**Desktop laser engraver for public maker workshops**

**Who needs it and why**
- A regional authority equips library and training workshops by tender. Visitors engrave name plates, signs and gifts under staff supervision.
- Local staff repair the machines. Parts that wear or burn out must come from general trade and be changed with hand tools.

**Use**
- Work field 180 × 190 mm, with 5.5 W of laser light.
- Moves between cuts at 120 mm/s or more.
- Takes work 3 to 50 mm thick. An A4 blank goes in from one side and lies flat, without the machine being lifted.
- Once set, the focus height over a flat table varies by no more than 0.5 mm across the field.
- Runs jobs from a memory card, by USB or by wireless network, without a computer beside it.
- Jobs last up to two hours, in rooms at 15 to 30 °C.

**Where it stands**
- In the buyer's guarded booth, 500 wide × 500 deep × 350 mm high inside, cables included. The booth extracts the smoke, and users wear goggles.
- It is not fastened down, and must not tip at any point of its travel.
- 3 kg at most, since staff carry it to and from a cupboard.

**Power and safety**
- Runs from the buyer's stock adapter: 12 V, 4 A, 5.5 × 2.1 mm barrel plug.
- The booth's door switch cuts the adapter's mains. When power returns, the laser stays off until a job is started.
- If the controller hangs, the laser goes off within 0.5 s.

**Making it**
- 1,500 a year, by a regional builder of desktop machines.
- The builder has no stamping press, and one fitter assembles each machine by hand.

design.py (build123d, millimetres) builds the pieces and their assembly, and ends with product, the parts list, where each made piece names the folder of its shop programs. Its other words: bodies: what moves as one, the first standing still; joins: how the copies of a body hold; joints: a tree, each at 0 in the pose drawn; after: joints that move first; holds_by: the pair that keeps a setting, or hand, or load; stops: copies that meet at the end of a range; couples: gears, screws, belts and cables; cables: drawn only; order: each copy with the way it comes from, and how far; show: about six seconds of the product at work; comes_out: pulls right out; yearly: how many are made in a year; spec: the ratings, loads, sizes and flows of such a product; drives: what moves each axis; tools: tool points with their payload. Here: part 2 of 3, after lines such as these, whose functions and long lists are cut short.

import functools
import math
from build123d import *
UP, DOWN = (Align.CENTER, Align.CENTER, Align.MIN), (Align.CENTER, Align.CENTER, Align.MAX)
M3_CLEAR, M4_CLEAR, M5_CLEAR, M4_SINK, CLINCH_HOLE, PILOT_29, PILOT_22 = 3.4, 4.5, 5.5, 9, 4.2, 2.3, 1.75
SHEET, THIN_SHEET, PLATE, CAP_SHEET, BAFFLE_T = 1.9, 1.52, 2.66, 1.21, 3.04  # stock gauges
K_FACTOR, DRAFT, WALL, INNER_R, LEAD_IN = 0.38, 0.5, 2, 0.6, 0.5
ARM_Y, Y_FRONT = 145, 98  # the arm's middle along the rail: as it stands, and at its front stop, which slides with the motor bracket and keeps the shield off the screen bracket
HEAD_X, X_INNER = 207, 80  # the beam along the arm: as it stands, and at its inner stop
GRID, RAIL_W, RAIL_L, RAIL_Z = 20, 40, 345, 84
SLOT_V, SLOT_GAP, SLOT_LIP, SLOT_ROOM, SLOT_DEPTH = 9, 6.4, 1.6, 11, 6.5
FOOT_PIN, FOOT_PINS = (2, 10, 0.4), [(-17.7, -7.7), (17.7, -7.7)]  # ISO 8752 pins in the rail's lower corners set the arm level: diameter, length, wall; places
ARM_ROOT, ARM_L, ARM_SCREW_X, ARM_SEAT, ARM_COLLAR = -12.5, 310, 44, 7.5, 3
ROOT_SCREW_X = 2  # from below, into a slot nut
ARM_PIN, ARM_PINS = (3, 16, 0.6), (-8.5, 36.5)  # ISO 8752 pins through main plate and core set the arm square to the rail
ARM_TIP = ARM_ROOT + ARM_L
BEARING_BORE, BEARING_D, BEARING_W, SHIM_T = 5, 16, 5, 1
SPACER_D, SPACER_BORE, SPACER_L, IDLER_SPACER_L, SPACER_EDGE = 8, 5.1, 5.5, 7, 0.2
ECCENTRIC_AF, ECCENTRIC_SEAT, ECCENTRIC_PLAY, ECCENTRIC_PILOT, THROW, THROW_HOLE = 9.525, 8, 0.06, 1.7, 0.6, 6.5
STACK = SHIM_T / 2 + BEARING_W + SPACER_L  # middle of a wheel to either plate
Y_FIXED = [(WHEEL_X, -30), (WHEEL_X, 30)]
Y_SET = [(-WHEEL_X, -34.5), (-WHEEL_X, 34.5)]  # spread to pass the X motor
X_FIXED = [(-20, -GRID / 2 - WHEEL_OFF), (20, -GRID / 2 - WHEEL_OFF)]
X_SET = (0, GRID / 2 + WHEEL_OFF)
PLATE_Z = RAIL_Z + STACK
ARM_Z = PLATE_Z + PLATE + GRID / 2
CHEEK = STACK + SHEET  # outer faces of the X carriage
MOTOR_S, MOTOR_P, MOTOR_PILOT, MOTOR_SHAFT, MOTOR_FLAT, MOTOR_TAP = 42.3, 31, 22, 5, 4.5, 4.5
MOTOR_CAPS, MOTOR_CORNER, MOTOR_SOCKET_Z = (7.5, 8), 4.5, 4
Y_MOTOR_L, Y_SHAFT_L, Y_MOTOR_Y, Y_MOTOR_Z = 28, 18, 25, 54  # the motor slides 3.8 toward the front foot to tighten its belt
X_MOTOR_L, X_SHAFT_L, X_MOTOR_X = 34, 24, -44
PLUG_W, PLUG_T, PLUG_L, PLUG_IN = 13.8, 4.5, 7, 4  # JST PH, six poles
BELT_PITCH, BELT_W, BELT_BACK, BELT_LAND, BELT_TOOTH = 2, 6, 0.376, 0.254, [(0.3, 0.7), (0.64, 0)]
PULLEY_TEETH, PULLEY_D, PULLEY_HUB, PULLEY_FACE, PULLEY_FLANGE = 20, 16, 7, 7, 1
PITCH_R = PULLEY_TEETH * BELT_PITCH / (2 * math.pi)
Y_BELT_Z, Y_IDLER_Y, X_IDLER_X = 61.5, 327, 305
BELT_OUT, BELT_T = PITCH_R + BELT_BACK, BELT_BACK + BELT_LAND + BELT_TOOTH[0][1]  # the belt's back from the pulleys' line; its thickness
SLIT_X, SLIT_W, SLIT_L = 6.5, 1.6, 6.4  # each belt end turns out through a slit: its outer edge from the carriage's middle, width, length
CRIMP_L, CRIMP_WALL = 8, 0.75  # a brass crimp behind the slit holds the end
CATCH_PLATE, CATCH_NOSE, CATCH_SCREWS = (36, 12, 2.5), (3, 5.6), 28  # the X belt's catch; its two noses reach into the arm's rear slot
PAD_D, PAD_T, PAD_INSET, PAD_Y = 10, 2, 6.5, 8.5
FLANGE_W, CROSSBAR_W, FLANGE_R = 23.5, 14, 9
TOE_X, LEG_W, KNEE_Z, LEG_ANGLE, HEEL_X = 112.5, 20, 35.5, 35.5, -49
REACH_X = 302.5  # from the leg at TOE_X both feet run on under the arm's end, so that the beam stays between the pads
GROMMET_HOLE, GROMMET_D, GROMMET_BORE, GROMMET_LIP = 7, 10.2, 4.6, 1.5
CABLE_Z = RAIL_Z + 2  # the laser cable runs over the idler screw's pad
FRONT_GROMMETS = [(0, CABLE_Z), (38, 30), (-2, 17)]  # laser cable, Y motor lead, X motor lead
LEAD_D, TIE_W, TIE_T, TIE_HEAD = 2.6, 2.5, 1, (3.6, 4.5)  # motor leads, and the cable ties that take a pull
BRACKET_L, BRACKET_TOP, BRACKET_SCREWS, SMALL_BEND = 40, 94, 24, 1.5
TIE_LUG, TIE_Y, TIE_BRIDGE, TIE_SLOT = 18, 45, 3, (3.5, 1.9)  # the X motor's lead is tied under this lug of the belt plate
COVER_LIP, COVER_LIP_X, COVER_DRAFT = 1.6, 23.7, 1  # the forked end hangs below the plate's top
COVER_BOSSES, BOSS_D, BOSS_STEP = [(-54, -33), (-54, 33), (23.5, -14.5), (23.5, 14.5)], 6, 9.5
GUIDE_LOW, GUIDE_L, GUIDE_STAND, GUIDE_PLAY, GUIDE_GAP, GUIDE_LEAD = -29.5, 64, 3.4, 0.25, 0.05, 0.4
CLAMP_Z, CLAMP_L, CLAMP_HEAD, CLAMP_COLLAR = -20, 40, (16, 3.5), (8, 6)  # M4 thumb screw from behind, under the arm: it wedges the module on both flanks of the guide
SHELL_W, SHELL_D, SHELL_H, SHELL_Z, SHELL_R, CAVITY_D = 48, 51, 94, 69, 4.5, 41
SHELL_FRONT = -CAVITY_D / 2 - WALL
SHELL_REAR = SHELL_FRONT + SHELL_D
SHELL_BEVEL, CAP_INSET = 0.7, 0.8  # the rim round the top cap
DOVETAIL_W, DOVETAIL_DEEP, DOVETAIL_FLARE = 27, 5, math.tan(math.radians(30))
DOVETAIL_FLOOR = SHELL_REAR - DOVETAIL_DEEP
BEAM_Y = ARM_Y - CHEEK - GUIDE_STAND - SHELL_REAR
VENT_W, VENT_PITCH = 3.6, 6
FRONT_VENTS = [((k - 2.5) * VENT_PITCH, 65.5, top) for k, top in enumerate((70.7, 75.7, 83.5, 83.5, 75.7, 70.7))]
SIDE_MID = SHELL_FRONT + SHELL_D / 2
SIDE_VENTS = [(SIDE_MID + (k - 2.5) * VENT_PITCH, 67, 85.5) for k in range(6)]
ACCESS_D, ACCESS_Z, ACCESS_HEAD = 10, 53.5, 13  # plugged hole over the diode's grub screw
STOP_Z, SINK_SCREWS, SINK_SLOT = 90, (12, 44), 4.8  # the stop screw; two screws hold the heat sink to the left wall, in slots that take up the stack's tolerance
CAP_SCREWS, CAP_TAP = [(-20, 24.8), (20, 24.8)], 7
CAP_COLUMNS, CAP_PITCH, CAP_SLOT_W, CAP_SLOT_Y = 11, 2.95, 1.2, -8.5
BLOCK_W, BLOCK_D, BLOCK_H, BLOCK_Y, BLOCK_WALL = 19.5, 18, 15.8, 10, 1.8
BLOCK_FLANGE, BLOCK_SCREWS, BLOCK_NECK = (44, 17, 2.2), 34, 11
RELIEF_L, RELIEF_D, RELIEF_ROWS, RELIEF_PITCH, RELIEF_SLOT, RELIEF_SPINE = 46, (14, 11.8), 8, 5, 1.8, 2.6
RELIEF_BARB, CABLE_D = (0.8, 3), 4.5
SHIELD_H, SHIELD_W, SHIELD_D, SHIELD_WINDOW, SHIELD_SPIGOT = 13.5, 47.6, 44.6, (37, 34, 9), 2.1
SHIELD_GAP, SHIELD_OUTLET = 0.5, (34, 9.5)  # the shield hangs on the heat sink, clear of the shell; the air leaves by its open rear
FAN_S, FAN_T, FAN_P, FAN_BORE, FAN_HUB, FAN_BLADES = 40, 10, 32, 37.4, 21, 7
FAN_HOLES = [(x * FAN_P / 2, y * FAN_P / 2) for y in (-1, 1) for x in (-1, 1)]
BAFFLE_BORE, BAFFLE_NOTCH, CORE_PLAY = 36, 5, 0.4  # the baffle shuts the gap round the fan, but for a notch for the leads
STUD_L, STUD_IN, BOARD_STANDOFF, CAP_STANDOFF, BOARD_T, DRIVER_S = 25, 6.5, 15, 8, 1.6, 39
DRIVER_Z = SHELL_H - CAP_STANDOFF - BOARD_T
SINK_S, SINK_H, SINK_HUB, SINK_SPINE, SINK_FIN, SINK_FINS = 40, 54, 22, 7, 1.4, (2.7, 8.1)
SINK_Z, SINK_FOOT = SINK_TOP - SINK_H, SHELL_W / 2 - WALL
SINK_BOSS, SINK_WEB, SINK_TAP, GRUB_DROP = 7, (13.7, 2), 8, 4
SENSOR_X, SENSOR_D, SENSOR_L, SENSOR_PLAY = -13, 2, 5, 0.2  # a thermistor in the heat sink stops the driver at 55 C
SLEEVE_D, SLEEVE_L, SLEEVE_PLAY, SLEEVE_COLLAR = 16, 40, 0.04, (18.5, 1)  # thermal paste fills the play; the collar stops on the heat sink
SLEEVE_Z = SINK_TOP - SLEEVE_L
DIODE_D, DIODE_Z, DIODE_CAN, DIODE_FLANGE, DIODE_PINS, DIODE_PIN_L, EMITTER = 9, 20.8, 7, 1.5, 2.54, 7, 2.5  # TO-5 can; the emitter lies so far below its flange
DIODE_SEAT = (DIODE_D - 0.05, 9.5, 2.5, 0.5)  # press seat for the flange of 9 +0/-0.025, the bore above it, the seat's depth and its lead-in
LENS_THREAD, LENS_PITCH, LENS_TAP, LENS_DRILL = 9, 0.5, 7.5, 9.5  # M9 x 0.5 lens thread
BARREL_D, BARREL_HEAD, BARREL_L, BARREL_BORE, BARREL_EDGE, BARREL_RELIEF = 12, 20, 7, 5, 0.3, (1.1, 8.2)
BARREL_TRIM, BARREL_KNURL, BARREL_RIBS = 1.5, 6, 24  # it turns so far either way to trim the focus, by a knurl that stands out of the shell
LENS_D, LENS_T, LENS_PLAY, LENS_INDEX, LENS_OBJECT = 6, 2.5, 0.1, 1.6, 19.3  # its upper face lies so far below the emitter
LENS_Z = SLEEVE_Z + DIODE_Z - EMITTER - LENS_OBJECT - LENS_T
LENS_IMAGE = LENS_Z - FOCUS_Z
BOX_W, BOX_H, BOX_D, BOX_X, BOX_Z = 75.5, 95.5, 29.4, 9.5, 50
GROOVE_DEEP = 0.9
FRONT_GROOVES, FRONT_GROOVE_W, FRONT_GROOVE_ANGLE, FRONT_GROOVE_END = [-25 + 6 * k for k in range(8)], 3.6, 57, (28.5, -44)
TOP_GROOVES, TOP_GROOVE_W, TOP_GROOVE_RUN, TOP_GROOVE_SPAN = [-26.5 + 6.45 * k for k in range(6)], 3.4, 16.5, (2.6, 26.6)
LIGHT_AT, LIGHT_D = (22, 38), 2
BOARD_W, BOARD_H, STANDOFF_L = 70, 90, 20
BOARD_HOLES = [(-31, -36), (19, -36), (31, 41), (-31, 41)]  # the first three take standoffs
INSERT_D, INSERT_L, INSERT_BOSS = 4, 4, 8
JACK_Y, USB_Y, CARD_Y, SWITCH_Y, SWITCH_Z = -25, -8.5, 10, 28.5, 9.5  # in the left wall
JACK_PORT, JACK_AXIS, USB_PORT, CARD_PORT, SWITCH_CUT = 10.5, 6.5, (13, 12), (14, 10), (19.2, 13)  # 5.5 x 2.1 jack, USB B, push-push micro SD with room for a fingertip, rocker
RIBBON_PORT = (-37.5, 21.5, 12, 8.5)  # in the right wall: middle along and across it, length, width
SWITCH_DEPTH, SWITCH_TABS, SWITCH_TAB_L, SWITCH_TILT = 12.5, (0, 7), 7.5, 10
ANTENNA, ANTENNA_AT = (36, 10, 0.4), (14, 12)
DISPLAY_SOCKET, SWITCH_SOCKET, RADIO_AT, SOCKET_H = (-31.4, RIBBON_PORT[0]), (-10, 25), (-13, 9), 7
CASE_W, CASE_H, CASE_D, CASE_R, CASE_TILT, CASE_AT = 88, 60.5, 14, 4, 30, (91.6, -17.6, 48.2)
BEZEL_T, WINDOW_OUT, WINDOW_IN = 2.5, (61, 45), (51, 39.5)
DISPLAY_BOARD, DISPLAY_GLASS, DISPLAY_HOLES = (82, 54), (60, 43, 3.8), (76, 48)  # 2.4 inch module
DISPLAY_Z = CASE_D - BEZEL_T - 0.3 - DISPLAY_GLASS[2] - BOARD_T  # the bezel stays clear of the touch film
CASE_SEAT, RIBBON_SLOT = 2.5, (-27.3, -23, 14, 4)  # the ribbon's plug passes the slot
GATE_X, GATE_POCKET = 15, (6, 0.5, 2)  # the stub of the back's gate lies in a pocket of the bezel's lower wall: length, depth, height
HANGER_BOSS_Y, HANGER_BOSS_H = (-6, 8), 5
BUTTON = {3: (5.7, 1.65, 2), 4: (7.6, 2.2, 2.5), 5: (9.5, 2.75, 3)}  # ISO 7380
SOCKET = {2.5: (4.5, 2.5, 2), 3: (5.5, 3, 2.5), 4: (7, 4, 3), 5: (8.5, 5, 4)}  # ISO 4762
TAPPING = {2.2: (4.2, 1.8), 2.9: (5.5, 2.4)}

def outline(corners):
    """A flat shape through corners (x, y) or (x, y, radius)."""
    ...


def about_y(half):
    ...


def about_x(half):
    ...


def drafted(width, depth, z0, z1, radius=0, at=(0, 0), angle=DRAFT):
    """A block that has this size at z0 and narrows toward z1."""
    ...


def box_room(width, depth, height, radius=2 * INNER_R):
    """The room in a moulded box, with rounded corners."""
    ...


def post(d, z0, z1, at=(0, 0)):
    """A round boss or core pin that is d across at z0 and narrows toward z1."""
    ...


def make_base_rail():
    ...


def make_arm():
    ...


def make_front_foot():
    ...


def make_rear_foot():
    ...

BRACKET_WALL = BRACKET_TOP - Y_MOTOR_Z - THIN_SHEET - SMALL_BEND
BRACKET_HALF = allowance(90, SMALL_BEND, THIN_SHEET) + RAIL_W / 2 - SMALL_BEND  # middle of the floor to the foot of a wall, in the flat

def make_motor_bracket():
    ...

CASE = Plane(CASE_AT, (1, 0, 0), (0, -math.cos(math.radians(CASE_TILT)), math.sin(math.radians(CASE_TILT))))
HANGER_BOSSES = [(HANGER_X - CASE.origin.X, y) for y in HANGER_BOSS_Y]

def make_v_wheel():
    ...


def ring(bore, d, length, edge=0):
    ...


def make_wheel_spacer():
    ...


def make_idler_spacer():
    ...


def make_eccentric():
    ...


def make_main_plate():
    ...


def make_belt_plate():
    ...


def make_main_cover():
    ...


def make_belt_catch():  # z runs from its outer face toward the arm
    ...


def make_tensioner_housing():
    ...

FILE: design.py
# ---------------------------------------------------------------- Laser module
def shell_outline(inset=0):
    half = SHELL_W / 2 - inset
    return outline(about_y([(half, SHELL_FRONT + inset, SHELL_R - inset), (half, SHELL_REAR, 1), (DOVETAIL_W / 2, SHELL_REAR, 0.4), (DOVETAIL_W / 2 + DOVETAIL_DEEP * DOVETAIL_FLARE, DOVETAIL_FLOOR, 0.4)]))


def shell_section():
    with BuildSketch() as section:
        add(shell_outline())
        add(outline(about_y([(SHELL_W / 2 - WALL, -CAVITY_D / 2, SHELL_R - WALL), (SHELL_W / 2 - WALL, CAVITY_D / 2, 0.5)])), mode=Mode.SUBTRACT)
    return section.sketch


def make_laser_shell():
    with BuildPart() as bevelled:  # front and sides
        with BuildSketch():
            with Locations((0, SHELL_FRONT)):
                RectangleRounded(SHELL_W, 2 * SHELL_D, SHELL_R, align=(Align.CENTER, Align.MIN))
        extrude(amount=SHELL_H)
        chamfer(bevelled.edges().group_by(Axis.Z)[-1], SHELL_BEVEL)
    with BuildPart() as shell:
        extrude(shell_section(), amount=SHELL_H)
        add(bevelled.part, mode=Mode.INTERSECT)
        for plane, vents in ((Plane.XZ.offset(-SHELL_FRONT), FRONT_VENTS), (Plane.YZ.offset(SHELL_W / 2), SIDE_VENTS), (Plane.YZ.offset(WALL - SHELL_W / 2), SIDE_VENTS)):
            with BuildSketch(plane):
                for across, low, high in vents:
                    with Locations((across, (low + high) / 2)):
                        SlotOverall(high - low, VENT_W, rotation=90)
            extrude(amount=-WALL, mode=Mode.SUBTRACT)
        with Locations(Plane((SHELL_W / 2, SIDE_MID, ACCESS_Z), z_dir=(1, 0, 0))):
            Hole(ACCESS_D / 2, WALL + 1)
        with BuildSketch(Plane.YZ.offset(-SINK_FOOT)):
            with Locations(*[(0, z) for z in SINK_SCREWS]):
                SlotOverall(SINK_SLOT, VENT_W, rotation=90)
        extrude(amount=-WALL, mode=Mode.SUBTRACT)
        with Locations(Plane((0, DOVETAIL_FLOOR, STOP_Z), z_dir=(0, 1, 0))):
            Hole(M3_CLEAR / 2, 2 * WALL)  # for the stop screw
        with Locations(*[(x, y, SHELL_H) for x, y in CAP_SCREWS]):
            Hole(2.5 / 2, CAP_TAP)  # M2.5
    return shell.part


def top_cap_blank():
    with BuildSketch() as blank:
        add(shell_outline(CAP_INSET))
        for k in range(CAP_COLUMNS):
            slots = [(-4.1, 5.8), (4.1, 5.8)] if k % 2 else [(0, 5.6), (5.7, 2.6)] + [(-5.7, 2.6)] * (0 < k < CAP_COLUMNS - 1)
            for y, length in slots:
                with Locations(((k - (CAP_COLUMNS - 1) / 2) * CAP_PITCH, CAP_SLOT_Y + y)):
                    SlotOverall(length, CAP_SLOT_W, rotation=90, mode=Mode.SUBTRACT)
        with Locations(*FAN_HOLES[:2], (-BLOCK_SCREWS / 2, BLOCK_Y - 1), (BLOCK_SCREWS / 2, BLOCK_Y - 1)):
            Circle(M3_CLEAR / 2, mode=Mode.SUBTRACT)
        with Locations(*CAP_SCREWS):
            Circle(2.9 / 2, mode=Mode.SUBTRACT)
        with Locations((0, BLOCK_Y)):
            RectangleRounded(BLOCK_W - 5, BLOCK_D - 7, 1.5, mode=Mode.SUBTRACT)  # for the cable's plug
    return blank.sketch


def make_top_cap():
    with BuildPart() as cap:
        extrude(top_cap_blank(), amount=CAP_SHEET)
    return cap.part


def cable_block_room():
    return box_room(BLOCK_W - 2 * BLOCK_WALL, BLOCK_D - 2 * BLOCK_WALL, BLOCK_H - BLOCK_WALL)


def make_cable_block():
    length, width, t = BLOCK_FLANGE
    with BuildPart() as block:
        add(drafted(BLOCK_W, BLOCK_D, 0, BLOCK_H, 1.2))
        chamfer(block.edges().group_by(Axis.Z)[-1], 0.6)
        with BuildSketch():
            with Locations((0, 1)):
                RectangleRounded(length, width, 3)
            with Locations((0, -1 - width / 2)), GridLocations(BLOCK_SCREWS, 0, 2, 1):
                SlotCenterToCenter(width, M3_CLEAR, rotation=90, mode=Mode.SUBTRACT)
        extrude(amount=t)
        add(cable_block_room(), mode=Mode.SUBTRACT)
        Hole(BLOCK_NECK / 2)
    return block.part


def relief_bore():
    return post(CABLE_D + 0.95, -BLOCK_WALL - RELIEF_BARB[1] - 2, RELIEF_L + 1)


def make_strain_relief():
    (foot, tip), (barb, barb_l), neck = RELIEF_D, RELIEF_BARB, BLOCK_NECK / 2
    with BuildPart() as relief:
        with BuildSketch(Plane.XZ):
            add(outline([(0, RELIEF_L), (tip / 2, RELIEF_L, 0.5), (foot / 2, 3), (foot / 2, 0), (neck, 0), (neck, -BLOCK_WALL), (neck + barb, -BLOCK_WALL),
                         (neck + barb, -BLOCK_WALL - barb), (neck - 0.5, -BLOCK_WALL - barb_l), (0, -BLOCK_WALL - barb_l)]))
        revolve(axis=Axis.Z)
        add(relief_bore(), mode=Mode.SUBTRACT)
        with BuildSketch(Plane.XZ):
            for row in range(RELIEF_ROWS):
                with Locations((0, (row + 1) * RELIEF_PITCH)), PolarLocations(RELIEF_SPINE / 2, 2):
                    add(outline(about_x([(0, RELIEF_SLOT / 2), (foot / 2, RELIEF_SLOT / 2 + 0.15)])))
        extrude(amount=foot, both=True, mode=Mode.SUBTRACT)
    return relief.part


def shield_room():
    return box_room(SHIELD_W - 2 * WALL, SHIELD_D - 2 * WALL, SHIELD_H - WALL, SHELL_R - WALL)


def shield_outlet():
    return drafted(SHIELD_OUTLET[0], 4 * WALL, 0, SHIELD_OUTLET[1], at=(0, SHIELD_D / 2), angle=6 * DRAFT)


def make_shield():
    (wide, deep, corner), seat = SHIELD_WINDOW, SHIELD_H + SHIELD_GAP + SINK_Z
    with BuildPart() as shield:
        add(drafted(SHIELD_W, SHIELD_D, 0, SHIELD_H, SHELL_R))
        add(shield_room(), mode=Mode.SUBTRACT)
        add(shield_outlet(), mode=Mode.SUBTRACT)
        with BuildSketch(Plane.XY.offset(SHIELD_H)):  # spigot in the shell
            RectangleRounded(SHELL_W - 2 * WALL - CORE_PLAY, CAVITY_D - CORE_PLAY, SHELL_R - WALL)
            RectangleRounded(SHELL_W - 2 * WALL - 3, CAVITY_D - 3, SHELL_R - WALL - 1.3, mode=Mode.SUBTRACT)
        extrude(amount=SHIELD_SPIGOT)
        for at in FAN_HOLES:
            add(post(SINK_BOSS, SHIELD_H, seat, at))
        with BuildSketch(Plane.XY.offset(SHIELD_H)) as window:  # the cooling air leaves here
            Rectangle(wide, deep)
            chamfer(window.vertices(), corner)
        extrude(amount=-WALL - 1, mode=Mode.SUBTRACT)
        for at in FAN_HOLES:
            add(post(M3_CLEAR + 0.1, seat, SHIELD_H - WALL - 1, at), mode=Mode.SUBTRACT)
    return shield.part


def heat_sink_section(bore=SLEEVE_D):
    with BuildSketch() as section:
        Circle(SINK_HUB / 2)
        Rectangle(SINK_S, SINK_SPINE)
        Rectangle(SINK_FOOT, SINK_SPINE, align=(Align.MAX, Align.CENTER))  # its left end lies on the shell
        for x in SINK_FINS:
            with GridLocations(2 * x, 0, 2, 1):
                SlotOverall(SINK_S, SINK_FIN, rotation=90)
        with GridLocations(2 * SINK_WEB[0], 0, 2, 1):
            Rectangle(SINK_WEB[1], FAN_P)
        with GridLocations(SINK_S / 2 + SINK_WEB[0], FAN_P / 2, 2, 2):
            SlotOverall(SINK_S / 2 - SINK_WEB[0], SINK_FIN)
        with Locations(*FAN_HOLES):
            Circle(SINK_BOSS / 2)
        fillet(section.vertices().filter_by(lambda v: abs(math.hypot(v.X, v.Y) - SINK_HUB / 2) < 0.01), 0.5)
        Circle(bore / 2, mode=Mode.SUBTRACT)
    return section.sketch


def make_heat_sink():
    with BuildPart() as sink:
        extrude(heat_sink_section(), amount=SINK_H)
        with Locations((0, 0, SINK_H)):
            Cone(SLEEVE_D / 2, SLEEVE_D / 2 + LEAD_IN, LEAD_IN, align=DOWN, mode=Mode.SUBTRACT)
        with Locations((0, 0, SINK_TAP / 2), (0, 0, SINK_H - SINK_TAP / 2)), Locations(*FAN_HOLES):
            Cylinder(3 / 2, SINK_TAP, mode=Mode.SUBTRACT)  # M3
        with Locations(Plane((SINK_S / 2, 0, SINK_H - GRUB_DROP), z_dir=(1, 0, 0))):
            Hole(3 / 2, SINK_S / 2)  # M3 for the grub screw
        with Locations(*[Plane((-SINK_FOOT, 0, z - SINK_Z), z_dir=(-1, 0, 0)) for z in SINK_SCREWS]):
            Hole(3 / 2, SINK_TAP)  # M3 for the shell
        with Locations((SENSOR_X, 0, SINK_H)):
            Hole((SENSOR_D + SENSOR_PLAY) / 2, SENSOR_L)
    return sink.part


def fan_baffle_blank():
    with BuildSketch() as blank:
        RectangleRounded(SHELL_W - 2 * WALL - CORE_PLAY, CAVITY_D - CORE_PLAY, SHELL_R - WALL)
        Circle(BAFFLE_BORE / 2, mode=Mode.SUBTRACT)
        Rectangle(SHELL_W, BAFFLE_NOTCH, align=(Align.MAX, Align.CENTER), mode=Mode.SUBTRACT)
        with Locations((FAN_S / 2 + 0.3, SIDE_MID)):
            Rectangle(2 * WALL, ACCESS_D, align=(Align.MIN, Align.CENTER), mode=Mode.SUBTRACT)  # clears the hole plug
        with Locations(*FAN_HOLES):
            Circle(M3_CLEAR / 2, mode=Mode.SUBTRACT)
    return blank.sketch


def make_fan_baffle():
    with BuildPart() as baffle:
        extrude(fan_baffle_blank(), amount=BAFFLE_T)
    return baffle.part


def make_diode_sleeve():
    (seat, wide, grip, lead), outer, minor = DIODE_SEAT, (SLEEVE_D - SLEEVE_PLAY) / 2, (LENS_THREAD - LENS_PITCH) / 2
    collar, top = SLEEVE_COLLAR[0] / 2, SLEEVE_L + SLEEVE_COLLAR[1]
    outside = [(outer - LEAD_IN, 0), (outer, LEAD_IN), (outer, SLEEVE_L), (collar, SLEEVE_L), (collar, top - BARREL_EDGE), (collar - BARREL_EDGE, top)]
    diode = [(wide / 2 + LEAD_IN, top), (wide / 2, top - LEAD_IN), (wide / 2, DIODE_Z + grip + lead), (seat / 2, DIODE_Z + grip), (seat / 2, DIODE_Z), (DIODE_CAN / 2, DIODE_Z)]
    lens = [(DIODE_CAN / 2, LENS_DRILL), (minor, LENS_DRILL), (minor, LENS_TAP), (LENS_THREAD / 2, LENS_TAP), (LENS_THREAD / 2, 0)]
    with BuildPart() as sleeve:
        with BuildSketch(Plane.XZ):
            add(outline(outside + diode + lens))
        revolve(axis=Axis.Z)
    return sleeve.part


def lens_sag(r, distance):
    """Depth at radius r of the hyperbolic face that brings a parallel beam in the glass to a point so far from its vertex, free of spherical aberration."""
    radius = (LENS_INDEX - 1) * distance
    return r * r / (radius + math.sqrt(radius ** 2 + (LENS_INDEX ** 2 - 1) * r * r))


LENS_LEDGE = SLEEVE_Z - BARREL_TRIM - LENS_Z - lens_sag(BARREL_BORE / 2, LENS_IMAGE)  # from the barrel's shoulder


def make_lens_barrel():  # z runs down from its shoulder
    thread, head, seat, edge, (relief, neck) = LENS_THREAD / 2, BARREL_D / 2, (LENS_D + LENS_PLAY) / 2, BARREL_EDGE, BARREL_RELIEF
    with BuildPart() as barrel:
        with BuildSketch(Plane.XZ):
            add(outline([(BARREL_BORE / 2, BARREL_HEAD), (head - edge, BARREL_HEAD), (head, BARREL_HEAD - edge), (head, 0), (neck / 2, 0), (neck / 2, -relief), (thread, -relief), (thread, edge - BARREL_L),
                         (thread - edge, -BARREL_L), (seat, -BARREL_L), (seat, LENS_LEDGE), (BARREL_BORE / 2, LENS_LEDGE)]))
        revolve(axis=Axis.Z)
        with Locations((0, 0, BARREL_HEAD)), PolarLocations(head, BARREL_RIBS):
            Box(0.5, 0.5, BARREL_KNURL, rotation=(0, 0, 45), align=DOWN, mode=Mode.SUBTRACT)  # straight knurl
    return barrel.part


def make_driver_board():
    with BuildPart() as board:
        with BuildSketch():
            RectangleRounded(DRIVER_S, DRIVER_S, 2)
            with Locations(*FAN_HOLES):
                Circle(3.2 / 2, mode=Mode.SUBTRACT)
        extrude(amount=BOARD_T)
    return board.part


# ---------------------------------------------------------------- Control box and screen
def control_box_room():
    return box_room(BOX_W - 2 * WALL, BOX_H - 2 * WALL, BOX_D - WALL)


def box_left_ports():
    with BuildPart() as ports:
        with BuildSketch(Plane.YZ.offset(WALL + 0.5 - BOX_W / 2)):
            with Locations((JACK_Y, STANDOFF_L - JACK_AXIS)):
                Circle(JACK_PORT / 2)
            for y, z, size in ((USB_Y, STANDOFF_L - 5.5, USB_PORT), (CARD_Y, STANDOFF_L - 1, CARD_PORT), (SWITCH_Y, SWITCH_Z, SWITCH_CUT)):
                with Locations((y, z)):
                    RectangleRounded(*size, 0.3)
        extrude(amount=-4 * WALL)
    return ports.part


def box_right_port():
    with BuildPart() as port:
        with BuildSketch(Plane.YZ.offset(BOX_W / 2 - WALL - 0.5)):
            with Locations(RIBBON_PORT[:2]):
                RectangleRounded(*RIBBON_PORT[2:], 0.8)
        extrude(amount=4 * WALL)
    return port.part


def box_top_grooves():
    near, far = TOP_GROOVE_SPAN
    with BuildPart() as grooves:
        with BuildSketch(Plane.XZ.offset(GROOVE_DEEP - BOX_H / 2)):
            for x in TOP_GROOVES:
                add(outline([(x, near), (x + TOP_GROOVE_W, near), (x + TOP_GROOVE_W + TOP_GROOVE_RUN, far), (x + TOP_GROOVE_RUN, far)]))
        extrude(amount=-3 * WALL)
    return grooves.part


def make_control_box():
    (right, low), slope, floor = FRONT_GROOVE_END, math.tan(math.radians(FRONT_GROOVE_ANGLE)), BOX_D - WALL
    with BuildPart() as box:
        add(drafted(BOX_W, BOX_H, 0, BOX_D, 1.5))
        fillet(box.edges().group_by(Axis.Z)[-1], 0.8)
        add(control_box_room(), mode=Mode.SUBTRACT)
        for x, y in BOARD_HOLES:
            add(post(INSERT_BOSS, floor, STANDOFF_L + BOARD_T, (x, y)))
            if abs(x) + INSERT_BOSS > BOX_W / 2:  # tied to the walls beside it
                add(drafted(5, INSERT_BOSS / 2, floor, STANDOFF_L + BOARD_T, at=(math.copysign(BOX_W / 2 - WALL - 1.8, x), y)))
            if y + INSERT_BOSS > BOX_H / 2:
                add(drafted(INSERT_BOSS / 2, 5, floor, STANDOFF_L + BOARD_T, at=(x, BOX_H / 2 - WALL - 1.8)))
        for at in BOARD_HOLES:
            with Locations((*at, STANDOFF_L + BOARD_T)):
                Cylinder(INSERT_D / 2, INSERT_L + 1.6, align=UP, mode=Mode.SUBTRACT)
        with BuildSketch(Plane.XY.offset(BOX_D)):
            for x in FRONT_GROOVES:
                add(outline([(x, low), (x + FRONT_GROOVE_W, low), (right, low + (right - x - FRONT_GROOVE_W) * slope), (right, low + (right - x) * slope)]))
        extrude(amount=-GROOVE_DEEP, mode=Mode.SUBTRACT)
        with Locations((*LIGHT_AT, BOX_D)):
            Hole(LIGHT_D / 2 + 0.05, WALL + 1)
        for cut in (box_left_ports(), box_right_port(), box_top_grooves()):
            add(cut, mode=Mode.SUBTRACT)
    return box.part


def make_main_board():  # its parts face the rear, so its x runs against the box's
    with BuildPart() as board:
        with BuildSketch():
            RectangleRounded(BOARD_W, BOARD_H, 2)
            with Locations(*[(-x, y) for x, y in BOARD_HOLES]):
                Circle(3.2 / 2, mode=Mode.SUBTRACT)
            with Locations(SWITCH_SOCKET), GridLocations(0, 3.96, 1, 2):
                Circle(1.7 / 2, mode=Mode.SUBTRACT)  # posts of the switch's JST VH socket
        extrude(amount=BOARD_T)
    return board.part


CASE_SCREWS = [(x * DISPLAY_HOLES[0] / 2, y * DISPLAY_HOLES[1] / 2) for y in (-1, 1) for x in (-1, 1)]


def screen_bezel_room():
    return box_room(CASE_W - 2 * WALL, CASE_H - 2 * WALL, CASE_D - BEZEL_T, CASE_R - WALL)


def gate_pocket():
    length, deep, high = GATE_POCKET
    return drafted(length, 4 * deep, 0, high, deep, at=(GATE_X, WALL + deep - CASE_H / 2))


def make_screen_bezel():
    with BuildPart() as bezel:
        add(drafted(CASE_W, CASE_H, 0, CASE_D, CASE_R))
        fillet(bezel.edges().group_by(Axis.Z)[-1], 0.8)
        add(screen_bezel_room(), mode=Mode.SUBTRACT)
        add(gate_pocket(), mode=Mode.SUBTRACT)
        for z, size in ((CASE_D - BEZEL_T + 0.6, WINDOW_IN), (CASE_D, WINDOW_OUT)):
            with BuildSketch(Plane.XY.offset(z)):
                Rectangle(*size)
        loft(mode=Mode.SUBTRACT)
        Box(*WINDOW_IN, 2 * CASE_D, mode=Mode.SUBTRACT)
        for at in CASE_SCREWS:
            add(post(5, CASE_D - BEZEL_T, DISPLAY_Z + BOARD_T, at))
            add(post(PILOT_22, DISPLAY_Z + BOARD_T, CASE_D - 1.4, at), mode=Mode.SUBTRACT)
    return bezel.part


def make_screen_back():
    with BuildPart() as back:
        with BuildSketch():
            RectangleRounded(CASE_W - 2 * WALL - 0.4, CASE_H - 2 * WALL - 0.4, CASE_R - WALL)
            with Locations(RIBBON_SLOT[:2]):
                RectangleRounded(*RIBBON_SLOT[2:], INNER_R, mode=Mode.SUBTRACT)
        extrude(amount=WALL, taper=DRAFT)
        for at in CASE_SCREWS:
            add(post(7, WALL, DISPLAY_Z, at))
            add(post(2.6, CASE_SEAT, DISPLAY_Z, at), mode=Mode.SUBTRACT)
            add(post(4.8, 0, CASE_SEAT, at), mode=Mode.SUBTRACT)
        for at in HANGER_BOSSES:
            add(post(INSERT_BOSS, WALL, HANGER_BOSS_H, at))
            add(post(INSERT_D, 0, HANGER_BOSS_H, at), mode=Mode.SUBTRACT)
    return back.part


# ---------------------------------------------------------------- Bought units
def motor_slice(top, tall, corner):
    with BuildPart() as block:
        with Locations((0, 0, top)):
            Box(MOTOR_S, MOTOR_S, tall, align=DOWN)
        chamfer(block.edges().filter_by(Axis.Z), corner)
    return block.part


def make_motor_caps(length):
    with BuildPart() as caps:
        add(motor_slice(0, MOTOR_CAPS[0], MOTOR_CORNER))
        add(motor_slice(MOTOR_CAPS[1] - length, MOTOR_CAPS[1], MOTOR_CORNER))
        Cylinder(MOTOR_PILOT / 2, 2, align=UP)
        with Locations((0, 0, 2)):
            Hole(MOTOR_SHAFT / 2 + 0.05, MOTOR_CAPS[0] + 1)
        with GridLocations(MOTOR_P, MOTOR_P, 2, 2):
            Cylinder(3 / 2, MOTOR_TAP, align=DOWN, mode=Mode.SUBTRACT)
        with Locations((0, -MOTOR_S / 2, MOTOR_SOCKET_Z - length)):
            Box(PLUG_W + 2, PLUG_IN + 1, PLUG_T + 1.6, align=(Align.CENTER, Align.MAX, Align.CENTER))
            with Locations((0, -1, 0)):
                Box(PLUG_W, PLUG_L, PLUG_T - 0.06, align=(Align.CENTER, Align.MAX, Align.CENTER), mode=Mode.SUBTRACT)
    return caps.part


def make_motor_stator(length):
    return motor_slice(-MOTOR_CAPS[0], length - sum(MOTOR_CAPS), MOTOR_CORNER + 1.5)


def make_motor_shaft(length):
    with BuildPart() as shaft:
        with Locations((0, 0, length)):
            Cylinder(MOTOR_SHAFT / 2, length + MOTOR_CAPS[0] - 1.1, align=DOWN)
        chamfer(shaft.edges().group_by(Axis.Z)[-1], 0.3)
        with Locations((0, MOTOR_FLAT - MOTOR_SHAFT / 2, length)):
            Box(MOTOR_SHAFT, MOTOR_SHAFT, 15, align=(Align.CENTER, Align.MIN, Align.MAX), mode=Mode.SUBTRACT)
    return shaft.part


def make_motor_plug():
    with BuildPart() as plug:
        Box(PLUG_W, PLUG_L, PLUG_T, align=(Align.CENTER, Align.MAX, Align.CENTER))
        with Locations(Plane.XZ.offset(PLUG_L)), GridLocations(2, 0, 6, 1):
            Box(1.3, 1.6, 4, mode=Mode.SUBTRACT)
    return plug.part


def make_pulley():
    tip = PITCH_R - BELT_LAND
    groove = outline([(0.3, 0.68), (-0.75, 0.56, 0.5), (-0.75, -0.56, 0.5), (0.3, -0.68)])
    with BuildPart() as pulley:
        Cylinder(PULLEY_D / 2, PULLEY_HUB + PULLEY_FLANGE, align=UP)
        with BuildSketch(Plane.XY.offset(PULLEY_HUB + PULLEY_FLANGE)):
            Circle(tip)
            with PolarLocations(tip, PULLEY_TEETH):
                add(groove, mode=Mode.SUBTRACT)
        extrude(amount=PULLEY_FACE)
        with Locations((0, 0, PULLEY_HUB + PULLEY_FLANGE + PULLEY_FACE)):
            Cylinder(PULLEY_D / 2, PULLEY_FLANGE, align=UP)
        Hole(MOTOR_SHAFT / 2)
        with Locations(*[Plane((0, 0, PULLEY_HUB / 2), z_dir=way) for way in ((1, 0, 0), (0, 1, 0))]):
            Cylinder(3 / 2, PULLEY_D, align=UP, mode=Mode.SUBTRACT)
    return pulley.part


def make_belt(span):
    """GT2 belt round two wheels that lie span apart; it is drawn closed between its two ends"""
    wrap = math.pi * PITCH_R

    def point(s, depth):
        radius, half, s = PITCH_R - BELT_LAND - depth, s >= span + wrap, s % (span + wrap)
        turn = max(s - span, 0) / PITCH_R
        x, y = min(s, span) + radius * math.sin(turn), radius * math.cos(turn)
        return (span - x, -y, 0) if half else (x, y, 0)

    flank = [(-u, depth) for u, depth in BELT_TOOTH[::-1]] + BELT_TOOTH
    teeth = [point((k + 0.5) * BELT_PITCH + u, depth) for k in range(round(2 * (span + wrap) / BELT_PITCH)) for u, depth in flank]
    with BuildSketch() as back:
        with Locations((span / 2, 0)):
            SlotCenterToCenter(span, 2 * (PITCH_R + BELT_BACK))
    with BuildPart() as belt:
        extrude(Face(back.sketch.face().outer_wire(), [Wire.make_polygon(teeth)]), amount=BELT_W, dir=(0, 0, 1))
    return belt.part


def make_belt_end(length):
    """The stretch of a belt that turns out through its slit along z, with its back on x = 0."""
    land = BELT_BACK + BELT_LAND
    flank = [(-u, depth) for u, depth in BELT_TOOTH[::-1]] + BELT_TOOTH
    teeth = [(land + depth, length - (k + 0.5) * BELT_PITCH - u) for k in range(int(length / BELT_PITCH)) for u, depth in flank]
    with BuildPart() as end:
        with BuildSketch(Plane.XZ):
            add(outline([(0, 0), (0, length), (land, length), *teeth, (land, 0)]))
        extrude(amount=BELT_W / 2, both=True)
    return end.part


def make_belt_crimp():
    with BuildPart() as crimp:
        with BuildSketch():
            with Locations((BELT_T / 2, 0)):
                RectangleRounded(BELT_T + 2 * CRIMP_WALL, BELT_W + 2 * CRIMP_WALL, CRIMP_WALL)
                Rectangle(BELT_T, BELT_W, mode=Mode.SUBTRACT)
        extrude(amount=CRIMP_L)
    return crimp.part


def make_outer_ring(inner, d, width, flange=0):
    """A ball bearing's outer ring with its recessed shields."""
    with BuildPart() as outer:
        add(ring(inner + 0.02, d, width))
        if flange:
            add(ring(d - 1, flange, 1))
        with Locations((0, 0, 0), (0, 0, width)):
            Cylinder(d * 0.43, 0.6, mode=Mode.SUBTRACT)
    return outer.part


def make_fan_frame():
    with BuildPart() as frame:
        with BuildSketch():
            RectangleRounded(FAN_S, FAN_S, 3.4)
            Circle(FAN_BORE / 2, mode=Mode.SUBTRACT)
            with Locations(*FAN_HOLES):
                Circle(3.5 / 2, mode=Mode.SUBTRACT)
        extrude(amount=FAN_T)
        Cylinder(FAN_HUB / 2, 2, align=UP)
        with PolarLocations(FAN_BORE / 2 - 4.5, 3):
            Box(10, 3.8, 2, align=UP)
        Cylinder(1, FAN_T - 3, align=UP)
    return frame.part


def make_fan_rotor():
    low, high = 2.1, FAN_T - 0.5
    with BuildPart() as rotor:
        with Locations((0, 0, low)):
            Cylinder(FAN_HUB / 2, high - low, align=UP)
        with Locations((0, 0, (low + high) / 2)), PolarLocations((FAN_HUB + FAN_BORE) / 4 - 1, FAN_BLADES):
            Box((FAN_BORE - FAN_HUB) / 2, 9.5, 0.8, rotation=(35, 0, 0))
        Cylinder(1.03, FAN_T - 2.9, align=UP, mode=Mode.SUBTRACT)
    return rotor.part


def make_laser_diode():
    with BuildPart() as diode:
        Cylinder(DIODE_D / 2, DIODE_FLANGE, align=UP)
        Cylinder(DIODE_CAN / 2 - 0.15, 3.4, align=DOWN)
        with Locations((0, 0, -3.4)):
            Cylinder(1.8, 0.6, mode=Mode.SUBTRACT)  # window
        with Locations((0, 0, DIODE_FLANGE)), GridLocations(0, DIODE_PINS, 1, 2):
            Cylinder(0.3, DIODE_PIN_L, align=UP)
    return diode.part


def make_lens():  # the upper face makes the diode's light parallel, the lower brings it to the focus
    radii = [LENS_D / 2 * k / 6 for k in range(7)]
    upper, lower = [(r, LENS_T - lens_sag(r, LENS_OBJECT)) for r in radii], [(r, lens_sag(r, LENS_IMAGE)) for r in radii]
    with BuildPart() as lens:
        with BuildSketch(Plane.XZ):
            with BuildLine():
                Spline(upper)
                Line(upper[-1], lower[-1])
                Spline(lower)
                Line(lower[0], upper[0])
            make_face()
        revolve(axis=Axis.Z)
    return lens.part


def make_thermistor():
    with BuildPart() as bead:
        Cylinder(SENSOR_D / 2, SENSOR_L, align=DOWN)
        fillet(bead.edges().filter_by(GeomType.CIRCLE), SENSOR_D / 4)
    return bead.part


def make_hole_plug():
    r = ACCESS_D / 2
    with BuildPart() as plug:
        with BuildSketch(Plane.XZ):
            add(outline([(0, 1.3), (ACCESS_HEAD / 2, 1.3, 0.5), (ACCESS_HEAD / 2, 0), (r - 0.05, 0), (r - 0.05, -WALL), (r + 0.3, -WALL - 0.2), (r - 0.3, -WALL - 1.5), (r - 1, -WALL - 1.5), (r - 1, 0), (0, 0)]))
        revolve(axis=Axis.Z)
        with Locations((0, 0, -0.3)), PolarLocations(r, 4):
            Box(4, 1.4, 2 * WALL, align=DOWN, mode=Mode.SUBTRACT)
    return plug.part

def make_grommet():
    with BuildPart() as grommet:
        with Locations((0, 0, -GROMMET_LIP), (0, 0, SHEET)):
            add(ring(GROMMET_BORE, GROMMET_D, GROMMET_LIP, 0.4))
        add(ring(GROMMET_BORE, GROMMET_HOLE, SHEET))
    return grommet.part


def make_pad():
    with BuildPart() as pad:
        Cone(PAD_D * 0.42, PAD_D / 2, PAD_T, align=DOWN)
    return pad.part


def make_display_board():
    with BuildPart() as board:
        with BuildSketch():
            RectangleRounded(*DISPLAY_BOARD, 2)
            with Locations(*CASE_SCREWS):
                Circle(2.6 / 2, mode=Mode.SUBTRACT)
        extrude(amount=BOARD_T)
        with Locations((RIBBON_SLOT[0], RIBBON_SLOT[1] + 7)):
            Box(RIBBON_SLOT[2], 4, 2.5, align=DOWN)  # ribbon socket
    return board.part


def slab(*size):
    with BuildPart() as block:
        Box(*size, align=UP)
    return block.part


def make_light_pipe():
    with BuildPart() as pipe:
        Cylinder(LIGHT_D / 2, 6.4, align=DOWN)
        Cone(LIGHT_D * 0.65, LIGHT_D * 0.4, 0.5, align=UP)
    return pipe.part


def make_switch_housing():
    length, width = SWITCH_CUT
    with BuildPart() as housing:
        with BuildSketch():
            RectangleRounded(21, 15, 1)
        extrude(amount=2)
        chamfer(housing.edges().group_by(Axis.Z)[-1], 0.5)
        Box(length - 0.3, width - 0.3, SWITCH_DEPTH, align=DOWN)
        with BuildSketch(Plane.XZ):  # snap wedges
            for side in (-1, 1):
                add(outline([(side * (length / 2 - 0.2), -0.8), (side * (length / 2 + 0.55), -2.9), (side * (length / 2 - 0.2), -0.65 * SWITCH_DEPTH)]))
        extrude(amount=width * 0.22, both=True)
        with Locations((0, 0, -4.6)):
            Box(length - 2.3, width - 1.7, 10, align=UP, mode=Mode.SUBTRACT)
        with Locations(Plane((0, 0, 1), z_dir=(0, 1, 0))):
            Cylinder(0.65, width - 0.8, mode=Mode.SUBTRACT)
        with Locations(*[(x, 0, -SWITCH_DEPTH) for x in SWITCH_TABS]):
            Box(0.8, 4.8, SWITCH_TAB_L, align=DOWN)
    return housing.part


def make_switch_rocker():
    r, slope = SWITCH_CUT[0] / 2 - 1.3, math.tan(math.radians(SWITCH_TILT))
    with BuildPart() as rocker:
        with BuildSketch(Plane.XZ.shift_origin((0, 0, 1))):  # it stands at off
            Circle(r)
            add(outline(about_y([(0, 1.3), (r, 1.3 + r * slope), (r, -2)])), rotation=SWITCH_TILT, mode=Mode.INTERSECT)
        extrude(amount=SWITCH_CUT[1] / 2 - 1, both=True)
        with Locations((0, 0, 1)):
            Cylinder(0.6, SWITCH_CUT[1] - 0.9, rotation=(90, 0, 0))
    return rocker.part


# ---------------------------------------------------------------- Fasteners
def screw(d, length, head, key):
    """A screw with that outline of the head, (radius, height) from the axis outward, and a hexagon socket."""
    with BuildPart() as body:
        with BuildSketch(Plane.XZ):
            add(outline(head + [(d / 2, 0.12 * d - length), (0.38 * d, -length), (0, -length)]))
        revolve(axis=Axis.Z)
        with BuildSketch(Plane.XY.offset(head[0][1])):
            RegularPolygon(key / 2, 6, major_radius=False)
        extrude(amount=-key * 0.55, mode=Mode.SUBTRACT)
    return body.part


def button_screw(d, length):
    dk, k, key = BUTTON[d]
    return screw(d, length, [(0, k), (dk * 0.2, k), (dk * 0.36, k * 0.72), (dk * 0.45, k * 0.4), (dk / 2, k * 0.15), (dk / 2, 0), (d / 2, 0)], key)


def socket_screw(d, length):
    dk, k, key = SOCKET[d]
    return screw(d, length, [(0, k), (dk * 0.45, k), (dk / 2, k * 0.9), (dk / 2, 0), (d / 2, 0)], key)


def countersunk_screw(d, length):
    return screw(d, length, [(0, 0), (1.12 * d, 0), (d / 2, -0.62 * d)], 0.625 * d)


def set_screw(d, length):
    return screw(d, length, [(0, 0), (d / 2, 0)], d / 2)


def make_stud():
    with BuildPart() as stud:
        Cylinder(3 / 2, STUD_L, align=DOWN)
        chamfer(stud.edges().filter_by(GeomType.CIRCLE), 0.3)
    return stud.part


def tapping_screw(d, length):
    dk, k = TAPPING[d]
    with BuildPart() as body:
        with BuildSketch(Plane.XZ):
            add(outline([(0, k), (dk * 0.33, k), (dk / 2, k * 0.55), (dk / 2, 0), (d / 2, 0), (d / 2, 0.8 * d - length), (0.1 * d, -length), (0, -length)]))
        revolve(axis=Axis.Z)
        with Locations((0, 0, k)), PolarLocations(0, 2, angular_range=180):
            Box(dk * 0.5, dk * 0.12, k, mode=Mode.SUBTRACT)
    return body.part


def make_thumb_screw():
    (head, disc), (collar, rise) = CLAMP_HEAD, CLAMP_COLLAR
    with BuildPart() as body:
        with Locations((0, 0, rise)):
            Cylinder(head / 2, disc, align=UP)
        chamfer(body.edges().filter_by(GeomType.CIRCLE), 0.4)
        with Locations((0, 0, rise + disc / 2)), PolarLocations(head / 2, 46):
            Box(0.6, 0.6, disc, rotation=(0, 0, 45), mode=Mode.SUBTRACT)
        Cylinder(collar / 2, rise, align=UP)
        Cylinder(4 / 2, CLAMP_L, align=DOWN)
        chamfer(body.edges().group_by(Axis.Z)[0], 0.4)
    return body.part


def spring_pin(d, length, wall):
    with BuildPart() as pin:
        Cylinder(d / 2, length, align=DOWN)
        chamfer(pin.edges().filter_by(GeomType.CIRCLE), wall / 2)
        Hole(d / 2 - wall)
        Box(0.12 * d, d, length, align=(Align.CENTER, Align.MAX, Align.MAX), mode=Mode.SUBTRACT)
    return pin.part


def hexagon_nut(d, across, height, collar=0):
    with BuildPart() as nut:
        with BuildSketch():
            RegularPolygon(across / 2, 6, major_radius=False)
        extrude(amount=height)
        if collar:
            with Locations((0, 0, height)):
                Cone(across * 0.47, across * 0.4, collar, align=UP)
        Hole(d / 2)
    return nut.part


def make_clinch_nut():
    with BuildPart() as nut:
        Cylinder(6.3 / 2, 1.5, align=UP)
        Cylinder(CLINCH_HOLE / 2, 0.9, align=DOWN)
        Hole(3 / 2)
    return nut.part


def cable_tie(d):
    with BuildPart() as tie:
        add(ring(d, d + 2 * TIE_T, TIE_W))
        with Locations((d / 2 + TIE_T / 2, 0, 0)):
            Box(*TIE_HEAD, TIE_HEAD[0], align=(Align.MIN, Align.CENTER, Align.MIN))
    return tie.part


def make_anchor_tie():
    """A cable tie round the lug's bridge and the lead under it; y points up from the lug's underside."""
    with BuildPart() as tie:
        with BuildSketch():
            for grow, mode in ((TIE_T, Mode.ADD), (0, Mode.SUBTRACT)):
                half = TIE_BRIDGE / 2 + grow
                add(outline(about_y([(half, SHEET + grow, grow) if grow else (half, SHEET), (half, -LEAD_D - grow, LEAD_D / 2 + grow)])), mode=mode)
        extrude(amount=TIE_W / 2, both=True)
        with Locations((0, -LEAD_D - TIE_T / 2, 0)):
            Box(TIE_HEAD[1], TIE_HEAD[0], TIE_HEAD[0], align=(Align.CENTER, Align.MAX, Align.CENTER))
    return tie.part


def slot_nut(d):
    with BuildPart() as nut:
        with BuildSketch(Plane.YZ):
            add(outline(about_y([(5, 0), (5, -1.8), (3.8, -3)])))
        extrude(amount=5, both=True)
        Hole(d / 2)
    return nut.part


def hexagon_standoff(length, male=True):
    with BuildPart() as standoff:
        Cylinder(3.25, length, align=UP)
        chamfer(standoff.edges().filter_by(GeomType.CIRCLE), 0.44)
        with BuildSketch():
            RegularPolygon(5.5 / 2, 6, major_radius=False, rotation=30)
        extrude(amount=length, mode=Mode.INTERSECT)
        with Locations((0, 0, length)):
            Hole(3 / 2, 6 if male else length)
        if male:
            Cylinder(1.18, 0.75, align=DOWN)
            with Locations((0, 0, -0.75)):
                Cylinder(3 / 2, 5.25, align=DOWN)
            chamfer(standoff.edges().group_by(Axis.Z)[0], 0.3)
    return standoff.part


def make_insert():
    with BuildPart() as insert:
        Cylinder(INSERT_D / 2, INSERT_L, align=DOWN)
        Hole(3 / 2)
    return insert.part


# ---------------------------------------------------------------- Places
def at(origin, z=(0, 0, 1), x=None):
    """A place whose z axis points that way."""
    return Plane(origin, x or ((0, 1, 0) if abs(z[0]) == 1 else (1, 0, 0)), z).location


LEFT, RIGHT, FRONT, REAR, BELOW, ABOVE = (-1, 0, 0), (1, 0, 0), (0, -1, 0), (0, 1, 0), (0, 0, -1), (0, 0, 1)
GANTRY, CARRIAGE, MODULE = Pos(0, ARM_Y, 0), Pos(HEAD_X, ARM_Y, ARM_Z), Pos(HEAD_X, BEAM_Y, SHELL_Z)
TIP, BOX, SCREEN = Pos(ARM_TIP, ARM_Y, ARM_Z), at((BOX_X, -SHEET, BOX_Z), FRONT), CASE.location
Y_MOTOR, X_MOTOR = Location((0, Y_MOTOR_Y, Y_MOTOR_Z), (0, 0, 90)), Location((X_MOTOR_X, ARM_Y, PLATE_Z), (0, 0, 180))
MESH, PULLEY_MID = Rot(0, 0, 180 / PULLEY_TEETH), PULLEY_HUB + PULLEY_FLANGE + PULLEY_FACE / 2
PULLEYS = [motor * MESH * Location((0, 0, rise + PULLEY_MID), (0, 180, 0)) for motor, rise in ((Y_MOTOR, Y_BELT_Z - Y_MOTOR_Z), (X_MOTOR, ARM_Z - PLATE_Z))]
Y_ENDS, X_ENDS = [[place * at((side * SLIT_X, BELT_OUT, 0), REAR, (-side, 0, 0)) for side in (-1, 1)] for place in (Location((0, ARM_Y, Y_BELT_Z), (0, 0, 90)), CARRIAGE)]
Y_END_L, X_END_L = SHEET + CRIMP_L, CHEEK + CATCH_PLATE[2] - BELT_OUT + CRIMP_L
WHEELS = [GANTRY * Location((x, y, RAIL_Z), (0, 0, 90)) for x, y in Y_FIXED + Y_SET] + [CARRIAGE * at((x, 0, z), REAR) for x, z in X_FIXED + [X_SET]]
FIXED_WHEELS, SET_WHEELS = [WHEELS[k] for k in (0, 1, 4, 5)], [WHEELS[k] for k in (2, 3, 6)]
NUT_SEATS = [place * Pos(0, 0, STACK + (PLATE if k < 4 else SHEET)) for k, place in enumerate(WHEELS)]
WHEEL_BEARINGS = [place * Pos(0, 0, z) for place in WHEELS for z in (-SHIM_T / 2 - BEARING_W, SHIM_T / 2)]
Y_IDLER, X_IDLER = Pos(0, Y_IDLER_Y, Y_BELT_Z), Pos(X_IDLER_X, ARM_Y, ARM_Z)
Y_IDLER_HALF = BEARING_W + SHIM_T / 2
Y_IDLER_BEARINGS = [Y_IDLER * at((0, 0, -Y_IDLER_HALF)), Y_IDLER * at((0, 0, Y_IDLER_HALF), BELOW)]
X_IDLER_BEARINGS = [X_IDLER * at((0, 0, -4.4)), X_IDLER * at((0, 0, 4.4), BELOW)]
BRACKET_SEATS = [at((side * RAIL_W / 2, Y_MOTOR_Y + y * BRACKET_SCREWS / 2, RAIL_Z), (side, 0, 0)) for side in (-1, 1) for y in (-1, 1)]
MOTOR_HOLES = [(x * MOTOR_P / 2, y * MOTOR_P / 2) for y in (-1, 1) for x in (-1, 1)]
CAP_TOP = SHELL_H + CAP_SHEET
SLEEVE = MODULE * Pos(0, 0, SLEEVE_Z)
CLAMP = CARRIAGE * at((0, CLAMP_L - CHEEK - GUIDE_STAND - DOVETAIL_DEEP, CLAMP_Z), REAR)
LEAD_ANCHOR = Pos(X_MOTOR_X, ARM_Y + TIE_Y, RAIL_Z - CHEEK)
SWITCH = BOX * at((-BOX_W / 2 + SWITCH_Z * math.tan(math.radians(DRAFT)), SWITCH_Y, SWITCH_Z), LEFT) * Rot(DRAFT, 0, 180)
AERIAL = BOX * at((BOX_W / 2 - WALL - ANTENNA_AT[1] * math.tan(math.radians(DRAFT)), *ANTENNA_AT), LEFT) * Rot(-DRAFT, 0, 0)
MAIN_BOARD = BOX * at((0, 0, STANDOFF_L + BOARD_T), BELOW, LEFT)
DRIVER_BOARD = MODULE * at((0, 0, DRIVER_Z + BOARD_T), BELOW, LEFT)

if __name__ == "__main__":
    wheel, spacer, eccentric, shim = make_v_wheel(), make_wheel_spacer(), make_eccentric(), ring(BEARING_BORE, SPACER_D, SHIM_T)
    inner_625, outer_625 = ring(BEARING_BORE, 8.5, BEARING_W), make_outer_ring(8.5, BEARING_D, BEARING_W)
    inner_685, outer_685, inner_694, outer_694 = ring(5, 6.9, 5), make_outer_ring(6.9, 11, 5, 12.5), ring(4, 6.4, 4), make_outer_ring(6.4, 11, 4, 12.5)
    wheel_bolt, washer, lock_nut, foot_screw = button_screw(5, 35), ring(5.3, 10, 1), hexagon_nut(5, 8, 4.7, 1.5), button_screw(5, 12)
    (m3x5, m3x6, m3x8, m3x10), cap_screw = [button_screw(3, length) for length in (5, 6, 8, 10)], socket_screw(2.5, 6)
    socket_m3x6, fan_stud, arm_screw, foot_pin, arm_pin = socket_screw(3, 6), make_stud(), socket_screw(4, 25), spring_pin(*FOOT_PIN), spring_pin(*ARM_PIN)
    cover_screw, case_screw = tapping_screw(2.9, 19), tapping_screw(2.2, 9.5)
    pulley, grub, plug, crimp, pad, grommet = make_pulley(), set_screw(3, 5), make_motor_plug(), make_belt_crimp(), make_pad(), make_grommet()
    rail_nut, m3_nut, idler_shim, insert, standoff = slot_nut(3), hexagon_nut(3, 5.5, 2.4), ring(4, 7, 0.8), make_insert(), hexagon_standoff(STANDOFF_L)
    arm_nut, clinch_nut, cable_strap, lead_strap = slot_nut(4), make_clinch_nut(), cable_tie(CABLE_D), cable_tie(LEAD_D)
    board_standoff, cap_standoff, y_end, x_end = hexagon_standoff(BOARD_STANDOFF, male=False), hexagon_standoff(CAP_STANDOFF), make_belt_end(Y_END_L), make_belt_end(X_END_L)
    assembly = Compound(children=[
        at((0, 0, RAIL_Z), REAR, LEFT) * make_base_rail(),  # Base rail-1
        at((0, FLANGE_W - SHEET, PAD_T + SHEET), BELOW) * make_front_foot(),  # Front foot-1
        Pos(0, RAIL_L + SHEET - FLANGE_W, PAD_T) * make_rear_foot(),  # Rear foot-1
        *[at((x, y, RAIL_Z), way) * foot_screw for y, way in ((-SHEET, FRONT), (RAIL_L + SHEET, REAR)) for x in (-GRID / 2, GRID / 2)],  # Foot screw
        *[at((x, y, RAIL_Z + z), way) * foot_pin for y, way in ((-SHEET, FRONT), (RAIL_L + SHEET, REAR)) for x, z in FOOT_PINS],  # Foot pin
        *[Pos(x, PAD_Y, PAD_T) * pad for x in (BOX_X - BOX_W / 2 + PAD_INSET, REACH_X - PAD_INSET)],  # Pad
        *[Pos(x, RAIL_L - PAD_Y, PAD_T) * pad for x in (HEEL_X + PAD_INSET, REACH_X - PAD_INSET)],  # Pad
        *[at((x, 0, z), FRONT) * grommet for x, z in FRONT_GROMMETS],  # Grommet
        at((0, RAIL_L, CABLE_Z), REAR) * grommet,  # Grommet-4
        at((0, -SHEET - GROMMET_LIP, CABLE_Z), FRONT, BELOW) * cable_strap,  # Cable tie-1
        MODULE * at((0, BLOCK_Y, CAP_TOP + BLOCK_H - BLOCK_WALL - RELIEF_BARB[1]), BELOW) * cable_strap,  # Cable tie-2
        *[at((x, -SHEET - GROMMET_LIP, z), FRONT, ABOVE) * lead_strap for x, z in FRONT_GROMMETS[1:]],  # Lead tie
        LEAD_ANCHOR * at((0, 0, 0), FRONT) * make_anchor_tie(),  # Anchor tie-1
        at((RAIL_W / 2 + THIN_SHEET, Y_MOTOR_Y, BRACKET_TOP), LEFT, REAR) * Pos(0, BRACKET_HALF + BRACKET_WALL, 0) * make_motor_bracket(),  # Motor bracket-1
        *[seat * Pos(0, 0, THIN_SHEET) * socket_m3x6 for seat in BRACKET_SEATS],  # Bracket screw
        *[seat * Pos(0, 0, -SLOT_LIP) * rail_nut for seat in BRACKET_SEATS],  # Rail nut
        Y_MOTOR * make_motor_caps(Y_MOTOR_L),  # Y motor caps-1
        Y_MOTOR * make_motor_stator(Y_MOTOR_L),  # Y motor stator-1
        Y_MOTOR * MESH * make_motor_shaft(Y_SHAFT_L),  # Y motor shaft-1
        *[Y_MOTOR * Pos(x, y, THIN_SHEET) * m3x5 for x, y in MOTOR_HOLES],  # Y motor screw
        X_MOTOR * make_motor_caps(X_MOTOR_L),  # X motor caps-1
        X_MOTOR * make_motor_stator(X_MOTOR_L),  # X motor stator-1
        X_MOTOR * MESH * make_motor_shaft(X_SHAFT_L),  # X motor shaft-1
        *[X_MOTOR * Pos(x, y, PLATE) * m3x6 for x, y in MOTOR_HOLES],  # X motor screw
        *[motor * Pos(0, -MOTOR_S / 2 - 1, MOTOR_SOCKET_Z - length) * plug for motor, length in ((Y_MOTOR, Y_MOTOR_L), (X_MOTOR, X_MOTOR_L))],  # Motor plug
        *[place * pulley for place in PULLEYS],  # Pulley
        *[place * at(Vector(way) * (r + 5) + (0, 0, PULLEY_HUB / 2), way) * grub for place in PULLEYS for way, r in ((RIGHT, MOTOR_SHAFT / 2), (REAR, MOTOR_FLAT - MOTOR_SHAFT / 2))],  # Pulley set screw
        Location((0, Y_MOTOR_Y, Y_BELT_Z - BELT_W / 2), (0, 0, 90)) * make_belt(Y_IDLER_Y - Y_MOTOR_Y),  # Y belt-1
        Pos(X_MOTOR_X, ARM_Y, ARM_Z - BELT_W / 2) * make_belt(X_IDLER_X - X_MOTOR_X),  # X belt-1
        *[place * y_end for place in Y_ENDS],  # Y belt end
        *[place * x_end for place in X_ENDS],  # X belt end
        *[place * Pos(0, 0, length - CRIMP_L) * crimp for ends, length in ((Y_ENDS, Y_END_L), (X_ENDS, X_END_L)) for place in ends],  # Belt crimp
        CARRIAGE * at((0, CHEEK + CATCH_PLATE[2], 0), FRONT) * make_belt_catch(),  # Belt catch-1
        *[CARRIAGE * at((side * CATCH_SCREWS / 2, CHEEK + CATCH_PLATE[2], 0), REAR) * m3x5 for side in (-1, 1)],  # Catch screw
        *[place * inner_685 for place in Y_IDLER_BEARINGS],  # Y idler inner ring
        *[place * outer_685 for place in Y_IDLER_BEARINGS],  # Y idler outer ring
        Y_IDLER * Pos(0, 0, Y_IDLER_HALF) * make_idler_spacer(),  # Idler spacer-1
        Y_IDLER * at((0, 0, -Y_IDLER_HALF), BELOW) * socket_screw(5, 25),  # Y idler screw-1
        *[place * wheel for place in WHEELS],  # V wheel
        *[place * inner_625 for place in WHEEL_BEARINGS],  # Wheel bearing inner ring
        *[place * outer_625 for place in WHEEL_BEARINGS],  # Wheel bearing outer ring
        *[place * Pos(0, 0, -SHIM_T / 2) * shim for place in WHEELS],  # Shim
        *[place * Pos(0, 0, SHIM_T / 2 + BEARING_W) * shim for place in SET_WHEELS],  # Shim
        Y_IDLER * Pos(0, 0, -SHIM_T / 2) * shim,  # Shim-11
        *[place * Pos(0, 0, -STACK) * spacer for place in WHEELS],  # Wheel spacer
        *[place * Pos(0, 0, STACK - SPACER_L) * spacer for place in FIXED_WHEELS],  # Wheel spacer
        *[place * Pos(THROW, 0, STACK) * eccentric for place in SET_WHEELS],  # Eccentric
        *[place * at((0, 0, -CHEEK), BELOW) * wheel_bolt for place in WHEELS],  # Wheel bolt
        *[seat * washer for seat in NUT_SEATS],  # Washer
        *[seat * Pos(0, 0, 1) * lock_nut for seat in NUT_SEATS],  # Lock nut
        GANTRY * Pos(0, 0, PLATE_Z) * make_main_plate(),  # Main plate-1
        GANTRY * Location((0, 0, RAIL_Z - CHEEK), (0, 0, 90)) * make_belt_plate(),  # Belt plate-1
        GANTRY * Pos(0, 0, PLATE_Z + PLATE - COVER_LIP) * make_main_cover(),  # Main cover-1
        *[GANTRY * at((x, y, PLATE_Z), BELOW) * cover_screw for x, y in COVER_BOSSES],  # Cover screw
        at((ARM_ROOT, ARM_Y, ARM_Z), RIGHT) * make_arm(),  # Arm-1
        *[at((x, ARM_Y, PLATE_Z), BELOW, REAR) * arm_pin for x in ARM_PINS],  # Arm pin
        Pos(ARM_SCREW_X, ARM_Y, ARM_Z + GRID / 2 - SLOT_DEPTH) * ring(4.2, 7, ARM_COLLAR, SPACER_EDGE),  # Arm screw collar-1
        Pos(ARM_SCREW_X, ARM_Y, ARM_Z + GRID / 2 - SLOT_DEPTH + ARM_COLLAR) * arm_screw,  # Arm screw-1
        at((ARM_SCREW_X, ARM_Y, PLATE_Z), BELOW, REAR) * hexagon_nut(4, 7, 3.2),  # Arm screw nut-1
        at((ROOT_SCREW_X, ARM_Y, PLATE_Z), BELOW) * countersunk_screw(4, 8),  # Root screw-1
        TIP * at((0, 0, 0), RIGHT) * make_tensioner_housing(),  # Tensioner housing-1
